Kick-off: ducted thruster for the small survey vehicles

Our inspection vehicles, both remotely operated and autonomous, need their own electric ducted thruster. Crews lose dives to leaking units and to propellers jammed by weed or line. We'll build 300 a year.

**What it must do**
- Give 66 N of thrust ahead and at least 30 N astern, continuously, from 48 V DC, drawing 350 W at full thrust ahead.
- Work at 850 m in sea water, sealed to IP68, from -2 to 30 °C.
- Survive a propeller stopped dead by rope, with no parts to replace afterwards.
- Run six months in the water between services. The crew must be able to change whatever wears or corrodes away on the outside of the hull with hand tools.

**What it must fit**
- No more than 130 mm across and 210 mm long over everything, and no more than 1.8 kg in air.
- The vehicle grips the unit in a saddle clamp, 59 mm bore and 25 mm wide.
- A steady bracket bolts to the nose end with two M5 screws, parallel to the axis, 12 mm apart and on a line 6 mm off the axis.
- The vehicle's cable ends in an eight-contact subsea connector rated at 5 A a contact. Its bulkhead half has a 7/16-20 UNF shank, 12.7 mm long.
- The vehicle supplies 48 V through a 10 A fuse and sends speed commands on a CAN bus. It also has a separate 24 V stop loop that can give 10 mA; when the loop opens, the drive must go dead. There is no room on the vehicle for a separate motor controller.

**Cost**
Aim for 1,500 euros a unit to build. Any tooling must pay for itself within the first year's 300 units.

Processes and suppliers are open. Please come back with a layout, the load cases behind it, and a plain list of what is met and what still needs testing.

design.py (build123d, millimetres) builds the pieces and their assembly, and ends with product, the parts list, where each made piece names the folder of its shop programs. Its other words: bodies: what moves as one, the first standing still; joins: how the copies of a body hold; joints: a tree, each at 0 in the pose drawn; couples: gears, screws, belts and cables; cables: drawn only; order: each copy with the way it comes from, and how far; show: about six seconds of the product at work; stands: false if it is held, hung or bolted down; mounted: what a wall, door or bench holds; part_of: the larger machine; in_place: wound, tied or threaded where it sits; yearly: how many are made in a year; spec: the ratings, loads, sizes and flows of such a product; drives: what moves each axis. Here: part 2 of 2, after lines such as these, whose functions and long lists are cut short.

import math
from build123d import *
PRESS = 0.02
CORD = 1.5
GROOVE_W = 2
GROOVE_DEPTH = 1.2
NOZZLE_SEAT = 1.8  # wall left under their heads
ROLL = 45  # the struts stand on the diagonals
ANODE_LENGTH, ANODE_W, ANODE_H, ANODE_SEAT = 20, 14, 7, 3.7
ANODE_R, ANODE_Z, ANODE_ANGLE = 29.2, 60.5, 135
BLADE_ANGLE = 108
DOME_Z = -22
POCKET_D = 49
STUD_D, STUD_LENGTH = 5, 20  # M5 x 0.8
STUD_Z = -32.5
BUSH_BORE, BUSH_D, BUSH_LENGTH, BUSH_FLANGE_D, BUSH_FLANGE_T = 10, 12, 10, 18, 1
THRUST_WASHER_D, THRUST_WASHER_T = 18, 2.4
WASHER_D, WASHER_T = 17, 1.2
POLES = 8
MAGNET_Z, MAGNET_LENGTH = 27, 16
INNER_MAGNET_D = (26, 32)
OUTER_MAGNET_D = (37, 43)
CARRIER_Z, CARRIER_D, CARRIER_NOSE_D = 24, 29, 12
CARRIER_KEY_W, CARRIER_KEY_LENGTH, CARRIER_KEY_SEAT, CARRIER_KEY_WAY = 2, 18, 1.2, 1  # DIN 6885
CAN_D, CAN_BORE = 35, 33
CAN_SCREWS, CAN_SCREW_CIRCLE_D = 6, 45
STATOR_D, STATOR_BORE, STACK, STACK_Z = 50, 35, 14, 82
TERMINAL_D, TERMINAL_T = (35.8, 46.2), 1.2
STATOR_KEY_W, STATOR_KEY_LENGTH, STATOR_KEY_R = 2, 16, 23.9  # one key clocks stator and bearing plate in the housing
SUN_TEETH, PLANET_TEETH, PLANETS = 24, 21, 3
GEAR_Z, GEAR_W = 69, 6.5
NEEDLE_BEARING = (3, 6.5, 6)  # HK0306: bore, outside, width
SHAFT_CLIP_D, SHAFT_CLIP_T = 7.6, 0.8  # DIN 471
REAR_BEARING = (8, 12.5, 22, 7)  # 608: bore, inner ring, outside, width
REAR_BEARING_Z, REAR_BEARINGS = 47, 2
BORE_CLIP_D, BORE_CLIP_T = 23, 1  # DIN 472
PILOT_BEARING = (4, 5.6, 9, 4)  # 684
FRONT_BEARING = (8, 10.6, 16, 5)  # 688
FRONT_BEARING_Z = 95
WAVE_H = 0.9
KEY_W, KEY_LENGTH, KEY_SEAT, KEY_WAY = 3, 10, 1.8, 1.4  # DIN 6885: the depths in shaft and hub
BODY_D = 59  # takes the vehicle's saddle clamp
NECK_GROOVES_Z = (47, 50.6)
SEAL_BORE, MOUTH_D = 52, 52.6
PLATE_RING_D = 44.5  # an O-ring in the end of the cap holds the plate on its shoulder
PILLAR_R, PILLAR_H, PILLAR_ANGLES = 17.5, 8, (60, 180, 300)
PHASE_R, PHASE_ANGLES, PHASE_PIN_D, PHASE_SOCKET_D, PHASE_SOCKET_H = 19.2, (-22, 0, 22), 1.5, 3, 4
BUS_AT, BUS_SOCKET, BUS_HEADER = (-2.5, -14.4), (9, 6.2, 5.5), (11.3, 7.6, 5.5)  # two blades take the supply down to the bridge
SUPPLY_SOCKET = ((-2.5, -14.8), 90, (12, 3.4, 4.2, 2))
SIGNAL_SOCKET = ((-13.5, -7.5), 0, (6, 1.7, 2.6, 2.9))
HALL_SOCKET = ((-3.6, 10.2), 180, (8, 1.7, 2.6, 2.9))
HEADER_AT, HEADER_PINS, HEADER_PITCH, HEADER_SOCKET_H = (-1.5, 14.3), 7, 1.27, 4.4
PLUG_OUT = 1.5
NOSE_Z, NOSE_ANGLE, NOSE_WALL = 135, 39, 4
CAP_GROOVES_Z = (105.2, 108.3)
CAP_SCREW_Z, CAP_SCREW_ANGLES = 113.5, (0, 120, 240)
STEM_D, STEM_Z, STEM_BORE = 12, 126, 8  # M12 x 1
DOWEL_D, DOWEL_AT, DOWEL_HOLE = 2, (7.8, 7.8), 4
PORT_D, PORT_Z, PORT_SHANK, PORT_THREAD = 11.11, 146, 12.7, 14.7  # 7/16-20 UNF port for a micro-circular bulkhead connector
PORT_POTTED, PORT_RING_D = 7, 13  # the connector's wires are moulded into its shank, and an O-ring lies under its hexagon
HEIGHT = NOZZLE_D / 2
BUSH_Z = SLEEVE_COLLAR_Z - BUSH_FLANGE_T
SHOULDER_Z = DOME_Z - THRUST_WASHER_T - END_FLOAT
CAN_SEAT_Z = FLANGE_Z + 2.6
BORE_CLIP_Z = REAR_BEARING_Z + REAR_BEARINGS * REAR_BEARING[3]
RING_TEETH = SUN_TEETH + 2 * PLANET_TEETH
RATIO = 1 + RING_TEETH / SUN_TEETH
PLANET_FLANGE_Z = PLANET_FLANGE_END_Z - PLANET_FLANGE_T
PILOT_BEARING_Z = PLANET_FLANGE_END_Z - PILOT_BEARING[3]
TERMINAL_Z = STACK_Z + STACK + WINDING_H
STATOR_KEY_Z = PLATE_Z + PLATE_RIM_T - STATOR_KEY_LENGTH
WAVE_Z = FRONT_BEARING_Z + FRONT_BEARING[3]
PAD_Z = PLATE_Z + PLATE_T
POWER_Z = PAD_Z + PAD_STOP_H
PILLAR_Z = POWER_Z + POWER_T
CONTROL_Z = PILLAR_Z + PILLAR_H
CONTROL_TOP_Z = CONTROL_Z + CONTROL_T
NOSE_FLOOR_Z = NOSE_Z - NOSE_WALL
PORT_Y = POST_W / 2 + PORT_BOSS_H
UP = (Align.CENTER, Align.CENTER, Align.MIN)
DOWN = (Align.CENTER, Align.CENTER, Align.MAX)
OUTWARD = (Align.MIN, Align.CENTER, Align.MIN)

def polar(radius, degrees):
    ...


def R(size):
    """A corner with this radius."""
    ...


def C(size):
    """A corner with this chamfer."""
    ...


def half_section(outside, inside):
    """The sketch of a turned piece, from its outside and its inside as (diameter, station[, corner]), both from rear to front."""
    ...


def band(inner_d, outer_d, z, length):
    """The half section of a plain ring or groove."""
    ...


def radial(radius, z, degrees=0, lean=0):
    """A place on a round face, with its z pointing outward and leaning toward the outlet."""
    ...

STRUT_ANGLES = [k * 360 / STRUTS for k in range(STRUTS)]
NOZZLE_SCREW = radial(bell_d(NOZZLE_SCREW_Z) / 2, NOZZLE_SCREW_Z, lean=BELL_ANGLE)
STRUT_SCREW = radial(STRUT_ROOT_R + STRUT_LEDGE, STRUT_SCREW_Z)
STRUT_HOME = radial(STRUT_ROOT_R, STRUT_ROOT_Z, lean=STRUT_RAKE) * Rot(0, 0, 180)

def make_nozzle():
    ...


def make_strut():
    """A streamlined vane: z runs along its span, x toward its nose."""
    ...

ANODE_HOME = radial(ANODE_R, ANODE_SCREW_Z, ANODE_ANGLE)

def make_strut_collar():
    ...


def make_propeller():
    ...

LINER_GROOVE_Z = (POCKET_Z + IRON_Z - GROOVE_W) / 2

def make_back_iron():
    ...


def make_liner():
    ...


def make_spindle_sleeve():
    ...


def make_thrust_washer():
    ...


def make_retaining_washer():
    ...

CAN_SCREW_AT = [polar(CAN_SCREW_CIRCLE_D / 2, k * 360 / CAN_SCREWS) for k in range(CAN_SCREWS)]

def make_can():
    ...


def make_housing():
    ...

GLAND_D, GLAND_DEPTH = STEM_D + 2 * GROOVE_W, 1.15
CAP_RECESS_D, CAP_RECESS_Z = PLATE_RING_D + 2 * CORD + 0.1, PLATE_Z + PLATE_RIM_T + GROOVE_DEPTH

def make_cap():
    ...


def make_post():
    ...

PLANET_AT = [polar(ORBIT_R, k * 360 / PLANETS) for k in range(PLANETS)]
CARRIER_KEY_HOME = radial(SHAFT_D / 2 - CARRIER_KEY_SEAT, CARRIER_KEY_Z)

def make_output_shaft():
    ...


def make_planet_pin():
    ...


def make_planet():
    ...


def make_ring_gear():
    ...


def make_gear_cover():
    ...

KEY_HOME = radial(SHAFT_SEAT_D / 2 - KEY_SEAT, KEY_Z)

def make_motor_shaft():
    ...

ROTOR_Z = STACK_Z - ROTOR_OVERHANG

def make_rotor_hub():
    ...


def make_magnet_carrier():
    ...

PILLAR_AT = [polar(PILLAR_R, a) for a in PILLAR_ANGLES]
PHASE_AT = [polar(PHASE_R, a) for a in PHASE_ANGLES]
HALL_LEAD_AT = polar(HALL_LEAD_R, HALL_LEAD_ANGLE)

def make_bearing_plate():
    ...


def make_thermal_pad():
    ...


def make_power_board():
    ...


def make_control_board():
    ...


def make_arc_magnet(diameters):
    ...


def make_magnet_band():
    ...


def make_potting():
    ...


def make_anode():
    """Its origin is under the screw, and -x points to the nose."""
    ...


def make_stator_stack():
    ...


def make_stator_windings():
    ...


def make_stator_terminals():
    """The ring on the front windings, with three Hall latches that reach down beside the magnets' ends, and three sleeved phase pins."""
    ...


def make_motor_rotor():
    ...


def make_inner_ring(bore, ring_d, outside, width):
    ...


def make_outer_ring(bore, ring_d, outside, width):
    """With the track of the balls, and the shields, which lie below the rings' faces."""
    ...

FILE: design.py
def make_needle_cup():
    bore, outside, width = NEEDLE_BEARING
    with BuildPart() as cup:
        lips = [(bore + 0.5, 0), (bore + 0.5, 0.4), (outside - 0.8, 0.4), (outside - 0.8, width - 0.4), (bore + 0.5, width - 0.4), (bore + 0.5, width)]
        revolve(half_section([(outside, 0, R(0.3)), (outside, width, R(0.3))], lips), Axis.Z)
    return cup.part


def make_needles():
    bore, outside, width = NEEDLE_BEARING
    needle_d = (outside - 0.8 - bore) / 2
    with BuildPart() as needles:
        revolve(band(bore + 0.8, outside - 1.6, 0.5, width - 1), Axis.Z)  # the cage
        with Locations((0, 0, width / 2)), PolarLocations((bore + needle_d) / 2, 7):
            Cylinder(needle_d / 2 - 0.01, width - 2)
    return needles.part


def make_key(width, length):
    with BuildPart() as key:
        with BuildSketch():
            SlotOverall(length, width)
        extrude(amount=width)
    return key.part


def make_stator_key():
    with BuildPart() as key:
        Box(STATOR_KEY_W, STATOR_KEY_W, STATOR_KEY_LENGTH, align=OUTWARD)
        chamfer(key.edges().group_by(Axis.Z)[-1], 0.3)
    return key.part


def make_bush():
    neck = BUSH_FLANGE_T - BUSH_LENGTH
    with BuildPart() as bush:
        revolve(half_section([(BUSH_D, neck, C(0.5)), (BUSH_D, 0), (BUSH_FLANGE_D, 0), (BUSH_FLANGE_D, BUSH_FLANGE_T)], [(BUSH_BORE, neck), (BUSH_BORE, BUSH_FLANGE_T, C(0.4))]), Axis.Z)
    return bush.part


def make_dome_bush():
    with BuildPart() as bush:
        revolve(half_section([(BUSH_D, 0), (BUSH_D, BUSH_LENGTH, C(0.5))], [(BUSH_BORE, 0), (BUSH_BORE, BUSH_LENGTH, C(0.3))]), Axis.Z)
    return bush.part


def make_bore_clip():
    outer = BORE_CLIP_D / 2
    with BuildPart() as clip:
        with BuildSketch():
            Circle(outer)
            with Locations((0, -0.5)):
                Circle(outer - 2, mode=Mode.SUBTRACT)
            with Locations((-4.2, -8.2), (4.2, -8.2)):
                Circle(2)
                Circle(1, mode=Mode.SUBTRACT)
            Rectangle(5, 2 * outer, align=(Align.CENTER, Align.MAX), mode=Mode.SUBTRACT)
        extrude(amount=BORE_CLIP_T)
    return clip.part


def make_shaft_clip():
    inner = SHAFT_CLIP_D / 2
    with BuildPart() as clip:
        with BuildSketch():
            with Locations((0, 0.3)):
                Circle(inner + 1.2)
            with Locations((-2.1, -5.2), (2.1, -5.2)):
                Circle(1.5)
                Circle(0.6, mode=Mode.SUBTRACT)
            Circle(inner, mode=Mode.SUBTRACT)
            Rectangle(1.8, 4 * inner, align=(Align.CENTER, Align.MAX), mode=Mode.SUBTRACT)
        extrude(amount=SHAFT_CLIP_T)
    return clip.part


def make_wave_washer():
    sheet = 0.2
    rise = (WAVE_H - sheet) / 2
    rims = [Edge.make_spline([(*polar(d / 2, a), rise + rise * math.cos(math.radians(3 * a))) for a in range(0, 360, 10)], periodic=True) for d in (12.8, 15.6)]
    with BuildPart() as washer:
        extrude(Face.make_surface_from_curves(*rims), amount=sheet, dir=(0, 0, 1))
    return washer.part


def make_o_ring(bore):
    with BuildPart() as ring:
        Torus((bore + CORD) / 2, CORD / 2)
    return ring.part


def make_cap_screw(d, length, head_d, head_h, key):
    with BuildPart() as screw:
        revolve(half_section([(d, -length, C(0.12 * d)), (d, 0), (head_d, 0), (head_d, head_h, R(0.15 * d))], [(0, -length), (0, head_h)]), Axis.Z)
        with BuildSketch(Plane.XY.offset(head_h)):
            RegularPolygon(key / 2, 6, major_radius=False)
        extrude(amount=-0.6 * head_h, mode=Mode.SUBTRACT)
    return screw.part


def make_set_screw(d, length):
    with BuildPart() as screw:
        revolve(half_section([(d, -length, C(0.12 * d)), (d, 0)], [(0, -length), (0, 0)]), Axis.Z)
        with BuildSketch():
            RegularPolygon(d / 4, 6, major_radius=False)
        extrude(amount=-0.65 * d, mode=Mode.SUBTRACT)
    return screw.part


def make_locknut():
    with BuildPart() as nut:
        with BuildSketch():
            RegularPolygon(8 / 2, 6, major_radius=False)
        extrude(amount=6.2)
        revolve(half_section([(8, 0), (9.3, 0.4), (9.3, 3.6), (7.9, 4), (7.9, 6.2, R(0.7))], [(STUD_D, 0), (STUD_D, 5.8), (6.2, 5.8), (6.2, 6.2)]), Axis.Z, mode=Mode.INTERSECT)
    return nut.part


def make_post_nut():
    with BuildPart() as nut:
        with BuildSketch():
            RegularPolygon(17 / 2, 6, major_radius=False)
            Circle(STEM_D / 2, mode=Mode.SUBTRACT)
        extrude(amount=4)
    return nut.part


def make_dowel():
    with BuildPart() as dowel:
        Cylinder(DOWEL_D / 2, 6, align=UP)
        chamfer(dowel.edges().filter_by(GeomType.CIRCLE), 0.2)
    return dowel.part


def make_pillar():
    with BuildPart() as pillar:
        with BuildSketch():
            RegularPolygon(5 / 2, 6, major_radius=False)
        extrude(amount=PILLAR_H)
        Cylinder(2.5 / 2, 6, align=DOWN)
        with Locations((0, 0, PILLAR_H)):
            Hole(2.5 / 2, 5)
    return pillar.part


def make_connector():
    """Eight pins in a rubber body, on a hexagon that carries its own face seal."""
    with BuildPart() as connector:
        with BuildSketch():
            RegularPolygon(19 / 2, 6, major_radius=False)
        extrude(amount=5)
        revolve(half_section([(PORT_D, -PORT_SHANK, C(0.8)), (PORT_D, 5), (15.5, 5), (15.5, 19, R(1))], [(7.4, -PORT_SHANK), (7.4, -PORT_POTTED), (0, -PORT_POTTED), (0, 19)]), Axis.Z)
        revolve(band(PORT_RING_D, PORT_RING_D + 2 * GROOVE_W, 0, GLAND_DEPTH), Axis.Z, mode=Mode.SUBTRACT)
        with Locations((0, 0, 19)), PolarLocations(4.6, 8):
            Cylinder(1.2, 4, align=UP)
            Cylinder(0.7, 8, align=UP)
    return connector.part


def make_socket(width, back, front, height):
    """A side-entry board socket: its mouth faces +x."""
    with BuildPart() as socket:
        with Locations((-back, 0, 0)):
            Box(back + front, width, height, align=OUTWARD)
        with Locations((0, 0, height / 2)):
            Box(front, width - 1.2, height - 0.6, align=(Align.MIN, Align.CENTER, Align.CENTER), mode=Mode.SUBTRACT)
    return socket.part


def make_plug(width, _, front, height):
    with BuildPart() as plug:
        with Locations((0, 0, height / 2)):
            Box(front + PLUG_OUT, width - 1.2 + PRESS, height - 0.6, align=(Align.MIN, Align.CENTER, Align.CENTER))
        with Locations((front + PLUG_OUT, 0, height / 2)):
            Box(0.7, width, height - 0.6, align=(Align.MAX, Align.CENTER, Align.CENTER))  # finger grips
    return plug.part


def make_header():
    with BuildPart() as header:
        Box(HEADER_PINS * HEADER_PITCH, 3.4, PILLAR_H - HEADER_SOCKET_H, align=UP)
        with GridLocations(HEADER_PITCH, HEADER_PITCH, HEADER_PINS, 2):
            Box(0.4, 0.4, PILLAR_H - 1.5, align=UP)
    return header.part


def make_header_socket():
    with BuildPart() as socket:
        Box(HEADER_PINS * HEADER_PITCH + 0.4, 3.4, HEADER_SOCKET_H, align=UP)
        with GridLocations(HEADER_PITCH, HEADER_PITCH, HEADER_PINS, 2):
            Box(0.4, 0.4, HEADER_SOCKET_H - 1.2, align=UP, mode=Mode.SUBTRACT)
    return socket.part


def make_phase_socket():
    """The pin comes up through the board, into spring fingers."""
    with BuildPart() as socket:
        revolve(half_section([(PHASE_SOCKET_D, 0), (PHASE_SOCKET_D, PHASE_SOCKET_H, C(0.3))], [(PHASE_PIN_D - PRESS, 0, C(0.3)), (PHASE_PIN_D - PRESS, PHASE_SOCKET_H)]), Axis.Z)
    return socket.part


def make_bus_socket():
    with BuildPart() as socket:
        Box(*BUS_SOCKET, align=UP)
        with Locations((0, 0, BUS_SOCKET[2])), GridLocations(2, 0, 2, 1):
            Box(0.5, 3.2, 4, align=DOWN, mode=Mode.SUBTRACT)
    return socket.part


def make_bus_header():
    """It hangs from the control board, and its shroud finds the socket."""
    base = PILLAR_H - BUS_SOCKET[2] - 0.2
    with BuildPart() as header:
        Box(*BUS_HEADER, align=DOWN)
        with Locations((0, 0, -base)):
            Box(BUS_SOCKET[0] + 0.3, BUS_SOCKET[1] + 0.3, BUS_HEADER[2], align=DOWN, mode=Mode.SUBTRACT)
            with GridLocations(2, 0, 2, 1):
                Box(0.5, 3, BUS_HEADER[2] - base, align=DOWN)
    return header.part


# ---------------------------------------------------------------- Assembly

LINE = Location((0, 0, HEIGHT), (-90, 0, 0))  # the centre line runs along +y
BODY = LINE * Rot(0, 0, ROLL)
PROP = LINE * Rot(0, 0, -BLADE_ANGLE)
ASTERN = Rot(0, 180, 0)
POLE_ANGLES = [k * 360 / POLES for k in range(POLES)]
REAR_BEARINGS_Z = [REAR_BEARING_Z + k * REAR_BEARING[3] for k in range(REAR_BEARINGS)]
NEEDLE_Z = GEAR_Z + (GEAR_W - NEEDLE_BEARING[2]) / 2
NECK_RING_D, CAP_RING_D, LINER_RING_D = (bore - 2 * GROOVE_DEPTH - 0.1 for bore in (CAN_BORE, SEAL_BORE, POCKET_D))


def on_board(socket, z):
    return BODY * Pos(*socket[0], z) * Rot(0, 0, socket[1])


if __name__ == "__main__":
    strut, inner_magnet, outer_magnet = make_strut(), make_arc_magnet(INNER_MAGNET_D), make_arc_magnet(OUTER_MAGNET_D)
    nozzle_screw, can_screw, short_screw = make_cap_screw(3, 8, 5.5, 2, 2), make_cap_screw(2.5, 6, 4.5, 2.5, 2), make_cap_screw(2.5, 5, 4.5, 2.5, 2)
    cap_screw, pillar, phase_socket = make_set_screw(3, 5), make_pillar(), make_phase_socket()
    neck_ring, cap_ring = make_o_ring(NECK_RING_D), make_o_ring(CAP_RING_D)
    rear_outer_ring, rear_inner_ring = make_outer_ring(*REAR_BEARING), make_inner_ring(*REAR_BEARING)
    planet, planet_pin, needle_cup, needles = make_planet(), make_planet_pin(), make_needle_cup(), make_needles()
    assembly = Compound(children=[
        BODY * make_housing(),  # Housing-1
        BODY * make_can(),  # Can-1
        *[BODY * Pos(*at, CAN_SEAT_Z) * ASTERN * can_screw for at in CAN_SCREW_AT],  # Can screw
        *[BODY * Pos(0, 0, z + GROOVE_W / 2) * neck_ring for z in NECK_GROOVES_Z],  # Can O-ring
        BODY * make_strut_collar(),  # Strut collar-1
        BODY * ANODE_HOME * make_anode(),  # Anode-1
        BODY * ANODE_HOME * Pos(0, 0, ANODE_SEAT) * make_cap_screw(4, 10, 7, 4, 3),  # Anode screw-1
        *[BODY * Rot(0, 0, a) * STRUT_HOME * strut for a in STRUT_ANGLES],  # Strut
        *[BODY * Rot(0, 0, a) * STRUT_SCREW * short_screw for a in STRUT_ANGLES],  # Strut screw
        BODY * make_nozzle(),  # Nozzle-1
        *[BODY * Rot(0, 0, a) * NOZZLE_SCREW * Pos(0, 0, NOZZLE_SEAT) * nozzle_screw for a in STRUT_ANGLES],  # Nozzle screw
        BODY * Pos(0, 0, STACK_Z) * make_stator_stack(),  # Stator stack-1
        BODY * Pos(0, 0, STACK_Z) * make_stator_windings(),  # Stator windings-1
        BODY * Pos(0, 0, TERMINAL_Z) * make_stator_terminals(),  # Stator terminals-1
        BODY * Pos(STATOR_KEY_R, 0, STATOR_KEY_Z) * make_stator_key(),  # Stator key-1
        BODY * Pos(0, 0, GEAR_Z) * make_ring_gear(),  # Ring gear-1
        BODY * make_gear_cover(),  # Gear cover-1
        *[BODY * Pos(0, 0, z) * rear_outer_ring for z in REAR_BEARINGS_Z],  # Rear bearing outer ring
        BODY * Pos(0, 0, BORE_CLIP_Z) * make_bore_clip(),  # Bore circlip-1
        BODY * Pos(0, 0, FRONT_BEARING_Z) * make_outer_ring(*FRONT_BEARING),  # Front bearing outer ring-1
        BODY * Pos(0, 0, WAVE_Z) * make_wave_washer(),  # Wave washer-1
        BODY * make_bearing_plate(),  # Bearing plate-1
        BODY * Pos(0, 0, CAP_RECESS_Z - GROOVE_DEPTH / 2) * make_o_ring(PLATE_RING_D),  # Plate O-ring-1
        BODY * Pos(0, 0, PAD_Z) * make_thermal_pad(),  # Thermal pad-1
        BODY * Pos(0, 0, POWER_Z) * make_power_board(),  # Power board-1
        *[BODY * Pos(*at, PILLAR_Z) * phase_socket for at in PHASE_AT],  # Phase socket
        *[BODY * Pos(*at, PILLAR_Z) * pillar for at in PILLAR_AT],  # Pillar
        BODY * Pos(0, 0, CONTROL_Z) * make_control_board(),  # Control board-1
        *[BODY * Pos(*at, CONTROL_TOP_Z) * short_screw for at in PILLAR_AT],  # Board screw
        BODY * Pos(*HEADER_AT, PILLAR_Z) * make_header(),  # Stacking header-1
        BODY * Pos(*HEADER_AT, CONTROL_Z - HEADER_SOCKET_H) * make_header_socket(),  # Stacking socket-1
        BODY * Pos(*BUS_AT, PILLAR_Z) * make_bus_socket(),  # Bus socket-1
        BODY * Pos(*BUS_AT, CONTROL_Z) * make_bus_header(),  # Bus header-1
        on_board(SUPPLY_SOCKET, CONTROL_TOP_Z) * make_socket(*SUPPLY_SOCKET[2]),  # Supply socket-1
        on_board(SUPPLY_SOCKET, CONTROL_TOP_Z) * make_plug(*SUPPLY_SOCKET[2]),  # Supply plug-1
        on_board(SIGNAL_SOCKET, CONTROL_TOP_Z) * make_socket(*SIGNAL_SOCKET[2]),  # Signal socket-1
        on_board(SIGNAL_SOCKET, CONTROL_TOP_Z) * make_plug(*SIGNAL_SOCKET[2]),  # Signal plug-1
        on_board(HALL_SOCKET, CONTROL_TOP_Z) * make_socket(*HALL_SOCKET[2]),  # Hall socket-1
        on_board(HALL_SOCKET, CONTROL_TOP_Z) * make_plug(*HALL_SOCKET[2]),  # Hall plug-1
        BODY * make_cap(),  # Cap-1
        *[BODY * Pos(0, 0, z + GROOVE_W / 2) * cap_ring for z in CAP_GROOVES_Z],  # Cap O-ring
        *[BODY * radial(BODY_D / 2, CAP_SCREW_Z, a) * cap_screw for a in CAP_SCREW_ANGLES],  # Cap set screw
        BODY * make_post(),  # Post-1
        BODY * Pos(0, 0, NOSE_Z - GLAND_DEPTH / 2) * make_o_ring(STEM_D),  # Post O-ring-1
        BODY * Pos(*DOWEL_AT, NOSE_Z - 2) * make_dowel(),  # Post dowel-1
        BODY * Pos(0, 0, NOSE_FLOOR_Z) * ASTERN * make_post_nut(),  # Post nut-1
        BODY * radial(PORT_Y, PORT_Z, 90) * Rot(0, 0, 30) * make_connector(),  # Bulkhead connector-1
        BODY * radial(PORT_Y + GLAND_DEPTH / 2, PORT_Z, 90) * make_o_ring(PORT_RING_D),  # Connector O-ring-1
        LINE * make_spindle_sleeve(),  # Spindle sleeve-1
        LINE * Pos(0, 0, STUD_Z) * ASTERN * make_set_screw(STUD_D, STUD_LENGTH),  # Stud-1
        LINE * Pos(0, 0, SHOULDER_Z - WASHER_T) * make_retaining_washer(),  # Retaining washer-1
        LINE * Pos(0, 0, SHOULDER_Z - WASHER_T) * ASTERN * Rot(0, 0, 15) * make_locknut(),  # Locknut-1
        BODY * make_motor_shaft(),  # Motor shaft-1
        BODY * KEY_HOME * make_key(KEY_W, KEY_LENGTH),  # Key-1
        BODY * make_rotor_hub(),  # Rotor hub-1
        BODY * Pos(0, 0, ROTOR_Z) * make_motor_rotor(),  # Motor rotor-1
        BODY * Pos(0, 0, PILOT_BEARING_Z) * make_inner_ring(*PILOT_BEARING),  # Pilot bearing inner ring-1
        BODY * Pos(0, 0, FRONT_BEARING_Z) * make_inner_ring(*FRONT_BEARING),  # Front bearing inner ring-1
        *[BODY * Pos(*at, GEAR_Z) * planet for at in PLANET_AT],  # Planet
        *[BODY * Pos(*at, NEEDLE_Z) * needle_cup for at in PLANET_AT],  # Needle bearing cup
        BODY * make_output_shaft(),  # Output shaft-1
        *[BODY * Pos(*at, PLANET_FLANGE_Z) * planet_pin for at in PLANET_AT],  # Planet pin
        *[BODY * Pos(*at, NEEDLE_Z) * needles for at in PLANET_AT],  # Needle bearing needles
        BODY * Pos(0, 0, PILOT_BEARING_Z) * make_outer_ring(*PILOT_BEARING),  # Pilot bearing outer ring-1
        *[BODY * Pos(0, 0, z) * rear_inner_ring for z in REAR_BEARINGS_Z],  # Rear bearing inner ring
        BODY * make_magnet_carrier(),  # Magnet carrier-1
        *[BODY * Pos(0, 0, MAGNET_Z) * Rot(0, 0, a) * inner_magnet for a in POLE_ANGLES],  # Inner magnet
        BODY * Pos(0, 0, MAGNET_Z) * make_magnet_band(),  # Magnet band-1
        BODY * CARRIER_KEY_HOME * make_key(CARRIER_KEY_W, CARRIER_KEY_LENGTH),  # Carrier key-1
        BODY * Pos(0, 0, CARRIER_Z - SHAFT_CLIP_T) * make_shaft_clip(),  # Shaft circlip-1
        PROP * make_propeller(),  # Propeller-1
        PROP * Pos(0, 0, BUSH_Z) * make_bush(),  # Spindle bush-1
        PROP * Pos(0, 0, DOME_Z) * make_dome_bush(),  # Dome bush-1
        PROP * make_back_iron(),  # Back iron-1
        *[BODY * Pos(0, 0, MAGNET_Z) * Rot(0, 0, a) * outer_magnet for a in POLE_ANGLES],  # Outer magnet
        PROP * make_liner(),  # Liner-1
        PROP * Pos(0, 0, LINER_GROOVE_Z + GROOVE_W / 2) * make_o_ring(LINER_RING_D),  # Liner O-ring-1
        PROP * make_potting(),  # Potting-1
        PROP * Pos(0, 0, DOME_Z - THRUST_WASHER_T) * make_thrust_washer(),  # Thrust washer-1
    ])


# ---------------------------------------------------------------- Product


def copies(name, count):
    return [f"{name}-{k + 1}" for k in range(count)]


def point(x, y, z, frame=BODY):
    return [round(v, 3) for v in (frame * Pos(x, y, z)).position]


def way(x, y, z, frame=BODY):
    return [round(v, 4) for v in ((frame * Pos(x, y, z)).position - frame.position).normalized()]


def thread(male, d, pitch, start, end):
    return {"male": male, "d": d, "pitch": pitch, "from": list(start), "to": list(end)}


def made(folder, material, finish, **more):
    return {"folder": folder, "material": material, "finish": finish, **more}


def bought(name, material, finish, grams, **more):
    return {"bought": name, "material": material, "finish": finish, "grams": grams, **more}


def lead(d, colour, *stops):
    """A wire through (point, direction) pairs in the body's coordinates."""
    return {"d": d, "finish": f"{colour} plastic", "through": [["frame", point(*at), way(*toward)] for at, toward in stops]}


def plug_end(socket, z, across):
    """Where a wire enters its plug, and the way that it runs there."""
    (x, y), facing, (_, _, front, height) = socket
    at = (Pos(x, y, z + height / 2) * Rot(0, 0, facing) * Pos(front + PLUG_OUT, across, 0)).position
    return tuple(at), (*polar(-1, facing), 0)


def pigtail(d, colour, x, y, *stops):
    """A wire from the connector, round the corner in the post and down its stem, at (x, y) off the middle of the bore."""
    return lead(d, colour, ((x, PORT_Y - PORT_POTTED, PORT_Z - y), (0, -1, 0)), ((x, y + 5, PORT_Z - y), (0, -1, 0)), ((x, y, PORT_Z - y - 5), (0, 0, -1)), ((x, y, STEM_Z + 2), (0, 0, -1)), *stops)


def bend(x, y, z, radius, *angles):
    """Stops on a level, anticlockwise bend about (x, y)."""
    return [((x + polar(radius, a)[0], y + polar(radius, a)[1], z), (*polar(1, a + 90), 0)) for a in angles]


def supply_wire(colour, k):
    """With a loop of slack in the cap, then under its own beginning into the plug."""
    x, level = 2.4 - 1.6 * k, STEM_Z - 3
    loop = [*bend(7, -5.5, level, 7 - x, 180, 270, 360), *bend(7, 5.2, level, 7 - x, 0, 90, 180)]
    return pigtail(1.4, colour, x, -1, *loop, plug_end(SUPPLY_SOCKET, CONTROL_TOP_Z, 2 * k - 3))


def signal_wire(colour, k):
    """With a loop of slack on the other side of the cap, which turns down and back into the plug."""
    x, y, level = 0.9 * k - 3, 0.6 * k + 0.6, STEM_Z - 1.5
    end = plug_end(SIGNAL_SOCKET, CONTROL_TOP_Z, 1.5 - k)
    end_x, end_y, end_z = end[0]
    out = ((x - 1.7, y + 2.5, level), (*polar(1, 124), 0))
    loop = [*bend(-10.2, 6.1, level, 3 + k, 34, 107, 180), *bend(end_x, end_y + 3 + k, end_z + 5.2, 3 + k, 180, 270)]
    return pigtail(0.8, colour, x, y, out, *loop, ((end_x + 2.6, end_y, end_z + 2.6), (0, 0, -1)), end)


ALUMINIUM, STAINLESS, GEAR_STEEL = "aluminium 6061-T6", "stainless steel 316", "case-hardening steel 16MnCr5"
BLACK, PHOSPHATED = "black anodised", "blackened steel"
# A stock frame, with winding, keyway and pins to order. Its maker times the Hall latches and buries the thermistor in the end turns.
MOTOR = "frameless torque motor 50 x 14, bore 26, 0.42 N m, Hall sensors and winding thermistor, wound for 8,500 r/min at 48 V and 9.8 A"
BUSH_POLYMER = "filled PEEK with solid lubricant"
NEEDLES = "drawn cup needle bearing HK0306, 3 x 6.5 x 6"
FORE, AFT = [0, 1, 0], [0, -1, 0]
INNER_MAGNETS, OUTER_MAGNETS = copies("Inner magnet", POLES), copies("Outer magnet", POLES)
PHASE_SOCKETS = copies("Phase socket", len(PHASE_AT))
PLANET_NUMBERS = range(1, PLANETS + 1)
REAR_OUTER_RINGS, REAR_INNER_RINGS = (copies(f"Rear bearing {ring} ring", REAR_BEARINGS) for ring in ("outer", "inner"))
THRUST, PROP_TORQUE = 66, 1.2  # N ahead, and the N m that this takes at 2,150 r/min
MOTOR_RATED, MOTOR_PEAK, MOTOR_RPM = 0.42, 0.84, 8500  # the driver limits the peak, so that the coupling holds
GEAR_EFFICIENCY = 0.95

product = {
    "name": "Ducted underwater thruster",
    "yearly": 300,
    "pieces": {
        "Nozzle": made("nozzle", "acetal (POM)", "black plastic"),
        "Strut": made("strut", "aluminium 6063-T6", "aluminium"),
        "Strut collar": made("strut_collar", ALUMINIUM, BLACK),
        "Housing": made("housing", ALUMINIUM, BLACK),
        "Cap": made("cap", ALUMINIUM, BLACK),
        "Post": made("post", STAINLESS, "stainless steel"),
        "Can": made("can", "titanium grade 2", "polished stainless steel"),
        "Propeller": made("propeller", STAINLESS, "polished stainless steel"),
        "Back iron": made("back_iron", "mild steel S235", "nickel"),
        "Liner": made("liner", STAINLESS, "stainless steel"),
        "Spindle sleeve": made("spindle_sleeve", STAINLESS, "stainless steel"),
        "Thrust washer": made("thrust_washer", "acetal (POM)", "dark grey plastic"),
        "Retaining washer": made("retaining_washer", STAINLESS, "stainless steel"),
        "Output shaft": made("output_shaft", "alloy steel 42CrMo4", PHOSPHATED),
        "Planet pin": made("planet_pin", "bearing steel 100Cr6", "bright steel"),
        "Planet": made("planet", GEAR_STEEL, PHOSPHATED),
        "Ring gear": made("ring_gear", "alloy steel 42CrMo4", PHOSPHATED),
        "Gear cover": made("gear_cover", ALUMINIUM, "aluminium"),
        "Motor shaft": made("motor_shaft", GEAR_STEEL, PHOSPHATED),
        "Rotor hub": made("rotor_hub", ALUMINIUM, "aluminium"),
        "Magnet carrier": made("magnet_carrier", "free-cutting steel 11SMnPb30", "nickel"),
        "Bearing plate": made("bearing_plate", ALUMINIUM, "aluminium"),
        "Thermal pad": made("thermal_pad", "silicone", "grey rubber"),
        "Power board": made("power_board", "FR4", "green"),
        "Control board": made("control_board", "FR4", "green"),
        "Stator stack": bought(MOTOR, "laminated silicon steel", "steel", 69.3),
        "Stator windings": bought(MOTOR, "copper, potted", "copper", 43),
        "Stator terminals": bought(MOTOR, "FR4 with copper pins", "green", 2.3),
        "Motor rotor": bought(MOTOR, "steel ring with neodymium magnets", "nickel", 48.8),
        "Inner magnet": bought("NdFeB N42SH arc magnet 32 x 26 x 16, 44.5 degrees, radial, north out and south out in turn", "neodymium magnet", "nickel", 4.05),
        "Outer magnet": bought("NdFeB N42SH arc magnet 43 x 37 x 16, 44.5 degrees, radial, north out and south out in turn", "neodymium magnet", "nickel", 5.6),
        "Magnet band": bought("glass-fibre banding tape 16 x 0.15", "glass fibre and epoxy", "yellow plastic", 0.4),
        "Potting": bought("two-part epoxy potting resin for sea water", "epoxy", "black plastic", 6),
        "Anode": bought("zinc anode 20 x 14 x 7, counterbored for M4", "zinc", "zinc", 11.5),
        "Rear bearing outer ring": {"bought": "BEARING 608"},
        "Rear bearing inner ring": {"bought": "BEARING 608"},
        "Pilot bearing outer ring": {"bought": "BEARING 684"},
        "Pilot bearing inner ring": {"bought": "BEARING 684"},
        "Front bearing outer ring": {"bought": "BEARING 688"},

        "Front bearing inner ring": {"bought": "BEARING 688"},
        "Needle bearing cup": bought(NEEDLES, "case-hardened sheet steel", "bright steel", 0.45),
        "Needle bearing needles": bought(NEEDLES, "bearing steel 100Cr6 needles in a cage", "bright steel", 0.4),
        "Key": bought("parallel key DIN6885 A 3 x 3 x 10, steel C45", "steel C45", "bright steel", 0.66),
        "Carrier key": bought("parallel key DIN6885 A 2 x 2 x 18, steel C45", "steel C45", "bright steel", 0.55),
        "Stator key": bought("parallel key DIN6885 B 2 x 2 x 16, steel C45", "steel C45", "bright steel", 0.5),
        "Spindle bush": bought("flanged plain bush 10 x 12 x 10, flange 18, PEEK, for use under water", BUSH_POLYMER, "dark grey plastic", 0.7),
        "Dome bush": bought("plain bush 10 x 12 x 10, PEEK, for use under water", BUSH_POLYMER, "dark grey plastic", 0.5),
        "Bore circlip": bought("bore circlip DIN 472 22 x 1, groove 23 x 1.1", "spring steel", "blackened spring steel", 1, flexible=True),
        "Shaft circlip": bought("shaft circlip DIN 471 8 x 0.8, groove 7.6 x 0.9", "spring steel", "blackened spring steel", 0.24, flexible=True),
        "Wave washer": bought("wave spring washer for bearing 625, 15.6 x 12.8 x 0.2, 20 N", "spring steel", "bright steel", 0.1, flexible=True),
        "Can O-ring": {"bought": f"ORING {NECK_RING_D:.1f}x{CORD}", "material": "rubber NBR"},
        "Cap O-ring": {"bought": f"ORING {CAP_RING_D:.1f}x{CORD}", "material": "rubber NBR"},
        "Liner O-ring": {"bought": f"ORING {LINER_RING_D:.1f}x{CORD}", "material": "rubber NBR"},
        "Connector O-ring": {"bought": f"ORING {PORT_RING_D}x{CORD}", "material": "rubber NBR"},
        "Post O-ring": {"bought": f"ORING {STEM_D}x{CORD}", "material": "rubber NBR"},
        "Plate O-ring": {"bought": f"ORING {PLATE_RING_D}x{CORD}", "material": "silicone"},
        "Nozzle screw": bought("low head socket cap screw DIN 7984 M3x8 A4", STAINLESS, "stainless steel", 0.7, threads=[thread(True, 3, 0.5, (0, 0, 0), (0, 0, -8))]),
        "Can screw": {"bought": "ISO4762 M2.5x6", "material": STAINLESS, "finish": "stainless steel"},
        "Strut screw": {"bought": "ISO4762 M2.5x5", "material": STAINLESS, "finish": "stainless steel"},
        "Board screw": {"bought": "ISO4762 M2.5x5"},
        "Anode screw": {"bought": "ISO4762 M4x10", "material": STAINLESS, "finish": "stainless steel"},
        "Cap set screw": {"bought": "ISO4026 M3x5", "material": STAINLESS, "finish": "stainless steel"},
        "Stud": {"bought": f"ISO4026 M{STUD_D}x{STUD_LENGTH}", "material": STAINLESS, "finish": "stainless steel"},
        "Locknut": {"bought": "ISO7040 M5", "material": STAINLESS, "finish": "stainless steel", "inside": "blue plastic"},
        "Post dowel": {"bought": "ISO2338 2x6", "material": STAINLESS, "finish": "stainless steel"},
        "Post nut": bought("thin panel nut M12x1, hexagon 17, 4 thick, brass", "brass", "nickel", 4.95, threads=[thread(False, STEM_D, 1, (0, 0, 0), (0, 0, 4))]),
        "Pillar": bought(
            "male-female hexagon standoff M2.5 x 8 + 6, 5 across flats, brass", "brass", "brass", 1.5,
            threads=[thread(True, 2.5, 0.45, (0, 0, -0.7), (0, 0, -6)), thread(False, 2.5, 0.45, (0, 0, PILLAR_H), (0, 0, PILLAR_H - 5))],
        ),
        "Bulkhead connector": bought(
            "subsea bulkhead connector, 8 pins, 300 V 5 A, 7/16-20 UNF x 12.7, with face seal and pigtail", STAINLESS, "black rubber", 30,
            threads=[thread(True, PORT_D, 1.27, (0, 0, 0), (0, 0, -PORT_SHANK))],
        ),
        "Supply socket": bought("Pico-Lock 2.0 board socket, 4 pins, 5.5 A each", "PA46", "black plastic", 0.4),
        "Supply plug": bought("Pico-Lock 2.0 keyed plug, 4 pins, 5.5 A each", "PA46", "black plastic", 0.3),
        "Signal socket": bought("JST SH board socket, 4 pins, 1 A", "PA46", "white plastic", 0.1),
        "Signal plug": bought("JST SH keyed plug, 4 pins, 1 A", "PBT", "white plastic", 0.1),
        "Hall socket": bought("JST SH board socket, 6 pins, 1 A", "PA46", "white plastic", 0.1),
        "Hall plug": bought("JST SH keyed plug, 6 pins, 1 A", "PBT", "white plastic", 0.1),
        "Stacking header": bought("stacking pin header 2 x 7, pitch 1.27, for boards 8 apart", "LCP", "black plastic", 0.4),
        "Stacking socket": bought("pin socket 2 x 7, pitch 1.27", "LCP", "black plastic", 0.3),
        "Bus header": bought("mPOWER UMPT board header, 2 blades, 18 A each, for boards 8 apart", "LCP", "black plastic", 0.6),
        "Bus socket": bought("mPOWER UMPS board socket, 2 blades, 18 A each", "LCP", "black plastic", 0.6),
        "Phase socket": bought("pass-through board socket for a 1.5 pin, 20 A", "brass", "brass", 0.17),
    },
    "bodies": {
        "frame": ["Housing-1"],
        "rotor": ["Motor shaft-1", "Key-1", "Rotor hub-1", "Motor rotor-1", "Pilot bearing inner ring-1", "Front bearing inner ring-1"],
        "output": [
            "Output shaft-1", *copies("Planet pin", PLANETS), *copies("Needle bearing needles", PLANETS), "Pilot bearing outer ring-1", *REAR_INNER_RINGS,
            "Magnet carrier-1", *INNER_MAGNETS, "Magnet band-1", "Carrier key-1", "Shaft circlip-1",
        ],
        **{f"planet {k}": [f"Planet-{k}", f"Needle bearing cup-{k}"] for k in PLANET_NUMBERS},
        "propeller": ["Propeller-1", "Spindle bush-1", "Dome bush-1", "Back iron-1", *OUTER_MAGNETS, "Liner-1", "Liner O-ring-1", "Potting-1", "Thrust washer-1"],
    },
    # Dry screws go in with a thread locker that hand tools undo, wet ones with a sealing one that keeps the sea out of their threads.
    # The stud is locked for good; a key in its socket holds it while the nut is tightened to 3 N m.
    # Gears and needles are greased for life behind the gear cover.
    "joins": [
        *[[f"{name}-1", "Housing-1", "glue"] for name in ("Stator stack", "Stator key", "Gear cover")],
        ["Strut collar-1", "Housing-1", "glue"],
        ["Ring gear-1", "Housing-1", "press"],  # on a straight knurl, which is drawn plain
        *[[ring, "Housing-1", "press"] for ring in REAR_OUTER_RINGS],
        ["Post dowel-1", "Post-1", "press"],
        *[[part, "Power board-1", "solder"] for part in ("Stacking header-1", "Bus socket-1", *PHASE_SOCKETS)],
        *[[f"{name} socket-1", "Control board-1", "solder"] for name in ("Supply", "Signal", "Hall", "Stacking")],
        ["Bus header-1", "Control board-1", "solder"],
        # The plugs are held by the catches of their housings, which are not drawn
        *[[f"{name} plug-1", f"{name} socket-1", "press"] for name in ("Supply", "Signal", "Hall")],
        ["Rotor hub-1", "Motor shaft-1", "glue"],
        ["Motor rotor-1", "Rotor hub-1", "glue"],
        ["Pilot bearing inner ring-1", "Motor shaft-1", "press"],
        ["Front bearing inner ring-1", "Motor shaft-1", "press"],
        *[[f"Needle bearing cup-{k}", f"Planet-{k}", "press"] for k in PLANET_NUMBERS],
        *[[f"Planet pin-{k}", "Output shaft-1", "press"] for k in PLANET_NUMBERS],
        *[[ring, "Output shaft-1", "press"] for ring in REAR_INNER_RINGS],
        ["Magnet carrier-1", "Output shaft-1", "glue"],  # retaining compound keeps its key from fretting at reversals
        *[[magnet, "Magnet carrier-1", "glue"] for magnet in INNER_MAGNETS],
        *[["Magnet band-1", magnet, "glue"] for magnet in INNER_MAGNETS],
        *[[magnet, "Back iron-1", "glue"] for magnet in OUTER_MAGNETS],
        *[[f"{name} bush-1", "Propeller-1", "press"] for name in ("Spindle", "Dome")],
        # The trough is poured full from the hub's mouth, under vacuum; the propeller is balanced afterwards
        *[[f"{name}-1", "Propeller-1", "glue"] for name in ("Back iron", "Potting")],
        ["Liner-1", "Potting-1", "glue"],
    ],
    "joints": [
        {"name": "motor", "type": "hinge", "on": "frame", "moves": "rotor", "at": point(0, 0, FRONT_BEARING_Z + FRONT_BEARING[3] / 2), "axis": FORE},
        {"name": "output", "type": "hinge", "on": "frame", "moves": "output", "at": point(0, 0, (REAR_BEARING_Z + BORE_CLIP_Z) / 2), "axis": FORE},
        *[
            {"name": f"planet {k}", "type": "hinge", "on": "output", "moves": f"planet {k}", "at": point(*at, GEAR_Z + GEAR_W / 2), "axis": FORE}
            for k, at in zip(PLANET_NUMBERS, PLANET_AT)
        ],
        {"name": "propeller", "type": "hinge", "on": "frame", "moves": "propeller", "at": point(0, 0, (DOME_Z + BUSH_Z) / 2), "axis": FORE},
    ],
    # Power runs from motor to propeller; the couples count back from the propeller, which is the controller's axis.
    # The magnet rings have no teeth: they lock pole to pole through the can's wall and slip near 3.7 N m
    "couples": [
        {"follows": "output", "drive": "propeller", "ratio": 1, "between": ["Inner magnet-1", "Outer magnet-1"]},
        *[{"follows": f"planet {k}", "drive": "output", "ratio": -RING_TEETH / PLANET_TEETH, "between": [f"Planet-{k}", "Ring gear-1"]} for k in PLANET_NUMBERS],
        {"follows": "motor", "drive": "output", "ratio": RATIO, "between": ["Motor shaft-1", "Planet-1"]},
    ],
    "drives": [{
        "joint": "propeller", "by": ["Stator stack-1", "Motor rotor-1"], "speed": round(MOTOR_RPM / RATIO * 6),
        "rated": round(MOTOR_RATED * RATIO * GEAR_EFFICIENCY, 1), "peak": round(MOTOR_PEAK * RATIO * GEAR_EFFICIENCY, 1),
    }],
    # +48 V, 10 A from the vehicle's fuse and contactor: two pins each way, supply plug, bus blades, power board, three phase pins, motor.
    # Bridge, capacitors and phase pins bear the 20 A that peak torque takes; the supply's share is limited to 10 A.
    # The bridge switches at 48 kHz and never brakes: it opens, and the water stops the propeller, so nothing is fed back.
    # +12 V, 0.04 A for the gate drivers and the next rail, and +3.3 V, 0.1 A for the rest: two step-down converters on the control board.
    # +24 V, 5 mA from the vehicle's stop circuit: signal plug, optocoupler. When the stop button opens it, both converters and so the bridge are off.
    # That pair is isolated and carries no motor current. CAN shares the signal plug and refers to the 48 V return.
    # Hall latches and winding thermistor, all in the stator: 3.3 V and four inputs of the control board, through the flat lead and the Hall plug.
    # One Hall input shares the microcontroller's boot pin: its option bytes are set to start from flash before the cap is closed.
    # The pigtail's contacts go into their plugs after it is threaded through the post; its slack is laced into loops that fold as the cap closes.
    "cables": [
        lead(1, "grey", ((*HALL_LEAD_AT, TERMINAL_Z + TERMINAL_T), (0, 0, 1)), ((*HALL_LEAD_AT, CONTROL_Z - 1.6), (0, 0, 1)), plug_end(HALL_SOCKET, CONTROL_TOP_Z, 0)),
        *[supply_wire(colour, k) for k, colour in enumerate(("red", "red", "black", "black"))],
        *[signal_wire(colour, k) for k, colour in enumerate(("blue", "white", "brown", "orange"))],
    ],
    "order": [
        {"put": ["Housing-1"]},
        *[{"put": list(rings), "from": FORE, "travel": 75} for rings in zip(REAR_OUTER_RINGS, REAR_INNER_RINGS)],
        {"put": ["Bore circlip-1"], "from": FORE, "travel": 60},
        {"group": "output", "steps": [
            {"put": ["Output shaft-1"]},
            *[step for k in PLANET_NUMBERS for step in (
                {"group": f"planet {k}", "steps": [
                    {"put": [f"Planet-{k}"]},
                    {"put": [f"Needle bearing cup-{k}", f"Needle bearing needles-{k}"], "from": FORE, "travel": 8},
                    {"put": [f"Planet pin-{k}"], "from": FORE, "travel": 13},
                ]},
                {"put": [f"@planet {k}"], "from": FORE, "travel": 15},
            )],
        ]},
        {"put": ["@output"], "from": FORE, "travel": 105},
        {"put": ["Ring gear-1"], "from": FORE, "travel": 55},
        {"put": ["Gear cover-1"], "from": FORE, "travel": 45},
        {"put": ["Stator key-1"], "from": FORE, "travel": 40},
        {"put": ["Stator stack-1", "Stator windings-1", "Stator terminals-1"], "from": FORE, "travel": 45},
        {"group": "rotor", "steps": [
            {"put": ["Motor shaft-1"]},
            {"put": ["Key-1"], "from": way(1, 0, 0), "travel": 5},
            {"put": ["Rotor hub-1"], "from": FORE, "travel": 25},
            {"put": ["Motor rotor-1"], "from": FORE, "travel": 25},
            {"put": ["Front bearing outer ring-1", "Front bearing inner ring-1"], "from": FORE, "travel": 10},
            {"put": ["Pilot bearing outer ring-1", "Pilot bearing inner ring-1"], "from": AFT, "travel": 8},
        ]},
        {"put": ["@rotor"], "from": FORE, "travel": 55},
        {"put": ["Wave washer-1"], "from": FORE, "travel": 25},
        {"put": ["Bearing plate-1"], "from": FORE, "travel": 30},
        {"put": ["Plate O-ring-1"], "from": FORE, "travel": 15},
        {"put": ["Thermal pad-1"], "from": FORE, "travel": 15},
        {"group": "power", "steps": [{"put": ["Power board-1"]}, {"put": ["Bus socket-1", "Stacking header-1", *PHASE_SOCKETS], "from": FORE, "travel": 5}]},
        {"put": ["@power"], "from": FORE, "travel": 15},
        {"put": copies("Pillar", 3), "from": FORE, "travel": 20},
        {"group": "control", "steps": [
            {"put": ["Control board-1"]},
            {"put": ["Supply socket-1", "Signal socket-1", "Hall socket-1"], "from": FORE, "travel": 5},
            {"put": ["Stacking socket-1", "Bus header-1"], "from": AFT, "travel": 5},
        ]},
        {"put": ["@control"], "from": FORE, "travel": 10},
        {"put": copies("Board screw", 3), "from": FORE, "travel": 10},
        {"group": "nose", "steps": [
            {"put": ["Post-1"]},
            {"put": ["Post dowel-1"], "from": AFT, "travel": 15},
            {"put": ["Post O-ring-1"], "from": AFT, "travel": 12},
            {"put": ["Cap-1"], "from": AFT, "travel": 15},
            {"put": ["Post nut-1"], "from": AFT, "travel": 30},
            {"put": ["Connector O-ring-1"], "from": way(0, 1, 0), "travel": 5},
            {"put": ["Bulkhead connector-1"], "from": way(0, 1, 0), "travel": 20},
            {"put": copies("Cap O-ring", 2), "from": AFT, "travel": 10},
        ]},
        *[
            {"put": [f"{name} plug-1"], "path": [[5 * v for v in way(*polar(1, socket[1]), 0)], [0, 20, 0]]}
            for name, socket in (("Hall", HALL_SOCKET), ("Signal", SIGNAL_SOCKET), ("Supply", SUPPLY_SOCKET))
        ],
        {"put": ["@nose"], "from": FORE, "travel": 25},
        *[{"put": [screw], "from": way(*polar(1, a), 0), "travel": 8} for screw, a in zip(copies("Cap set screw", 3), CAP_SCREW_ANGLES)],
        {"group": "inner magnets", "steps": [
            {"put": ["Magnet carrier-1"]},
            *[{"put": [magnet], "from": FORE, "travel": 25} for magnet in INNER_MAGNETS],
            {"put": ["Magnet band-1"], "in_place": "wound"},
        ]},
        {"put": ["Carrier key-1"], "from": way(1, 0, 0), "travel": 5},
        {"put": ["@inner magnets"], "from": AFT, "travel": 35},
        {"put": ["Shaft circlip-1"], "from": AFT, "travel": 5},
        {"group": "struts", "steps": [
            {"put": ["Strut collar-1"]},
            *[{"put": [f"{name}-{k + 1}"], "from": way(*polar(1, a), 0), "travel": 25} for k, a in enumerate(STRUT_ANGLES) for name in ("Strut", "Strut screw")],
        ]},
        {"put": ["@struts"], "from": AFT, "travel": 70},
        {"put": copies("Can O-ring", 2), "from": AFT, "travel": 40},
        {"put": ["Can-1"], "from": AFT, "travel": 50},
        {"put": copies("Can screw", CAN_SCREWS), "from": AFT, "travel": 95},
        *[{"put": [part], "from": way(*polar(1, ANODE_ANGLE), 0), "travel": 15} for part in ("Anode-1", "Anode screw-1")],
        {"put": ["Stud-1"], "from": AFT, "travel": 15},
        {"put": ["Spindle sleeve-1"], "from": AFT, "travel": 52},
        {"group": "propeller", "steps": [
            {"put": ["Propeller-1"]},
            {"put": ["Spindle bush-1"], "from": FORE, "travel": 50},
            {"put": ["Dome bush-1"], "from": AFT, "travel": 12},
            {"group": "liner", "steps": [{"put": ["Liner-1"]}, {"put": ["Liner O-ring-1"], "from": AFT, "travel": 5}]},
            {"put": ["@liner"], "from": FORE, "travel": 30},
            {"group": "outer magnets", "steps": [{"put": ["Back iron-1"]}, *[{"put": [magnet], "from": FORE, "travel": 20} for magnet in OUTER_MAGNETS]]},
            {"put": ["@outer magnets"], "from": FORE, "travel": 25},
            {"put": ["Potting-1"], "in_place": "poured"},
        ]},
        {"put": ["@propeller"], "from": AFT, "travel": 90},
        {"put": ["Thrust washer-1"], "from": AFT, "travel": 15},
        {"put": ["Retaining washer-1"], "from": AFT, "travel": 12},
        {"put": ["Locknut-1"], "from": AFT, "travel": 10},
        {"put": ["Nozzle-1"], "from": AFT, "travel": 105},
        *[{"put": [f"Nozzle screw-{k + 1}"], "from": way(0, 0, 1, BODY * Rot(0, 0, a) * NOZZLE_SCREW), "travel": 12} for k, a in enumerate(STRUT_ANGLES)],
    ],
    "show": [
        {"move": {"propeller": -180}, "seconds": 1},
        {"move": {"propeller": -1800}, "seconds": 2.5, "steady": True},
        {"move": {"propeller": -1920}, "seconds": 0.7},
        {"move": {"propeller": -720}, "seconds": 2},
    ],
    "stands": False,
    "mounted": ["Housing-1"],
    "part_of": "underwater vehicle",
    "spec": {
        "grams": 1600,
        "volts": 48,
        "watts": 350,
        "ip": 68,
        "loads": [{"on": "Propeller-1", "newtons": THRUST, "way": FORE}, {"joint": "propeller", "newton_metres": PROP_TORQUE}],
        "mates": [["Post-1", "M5"]],
    },
}
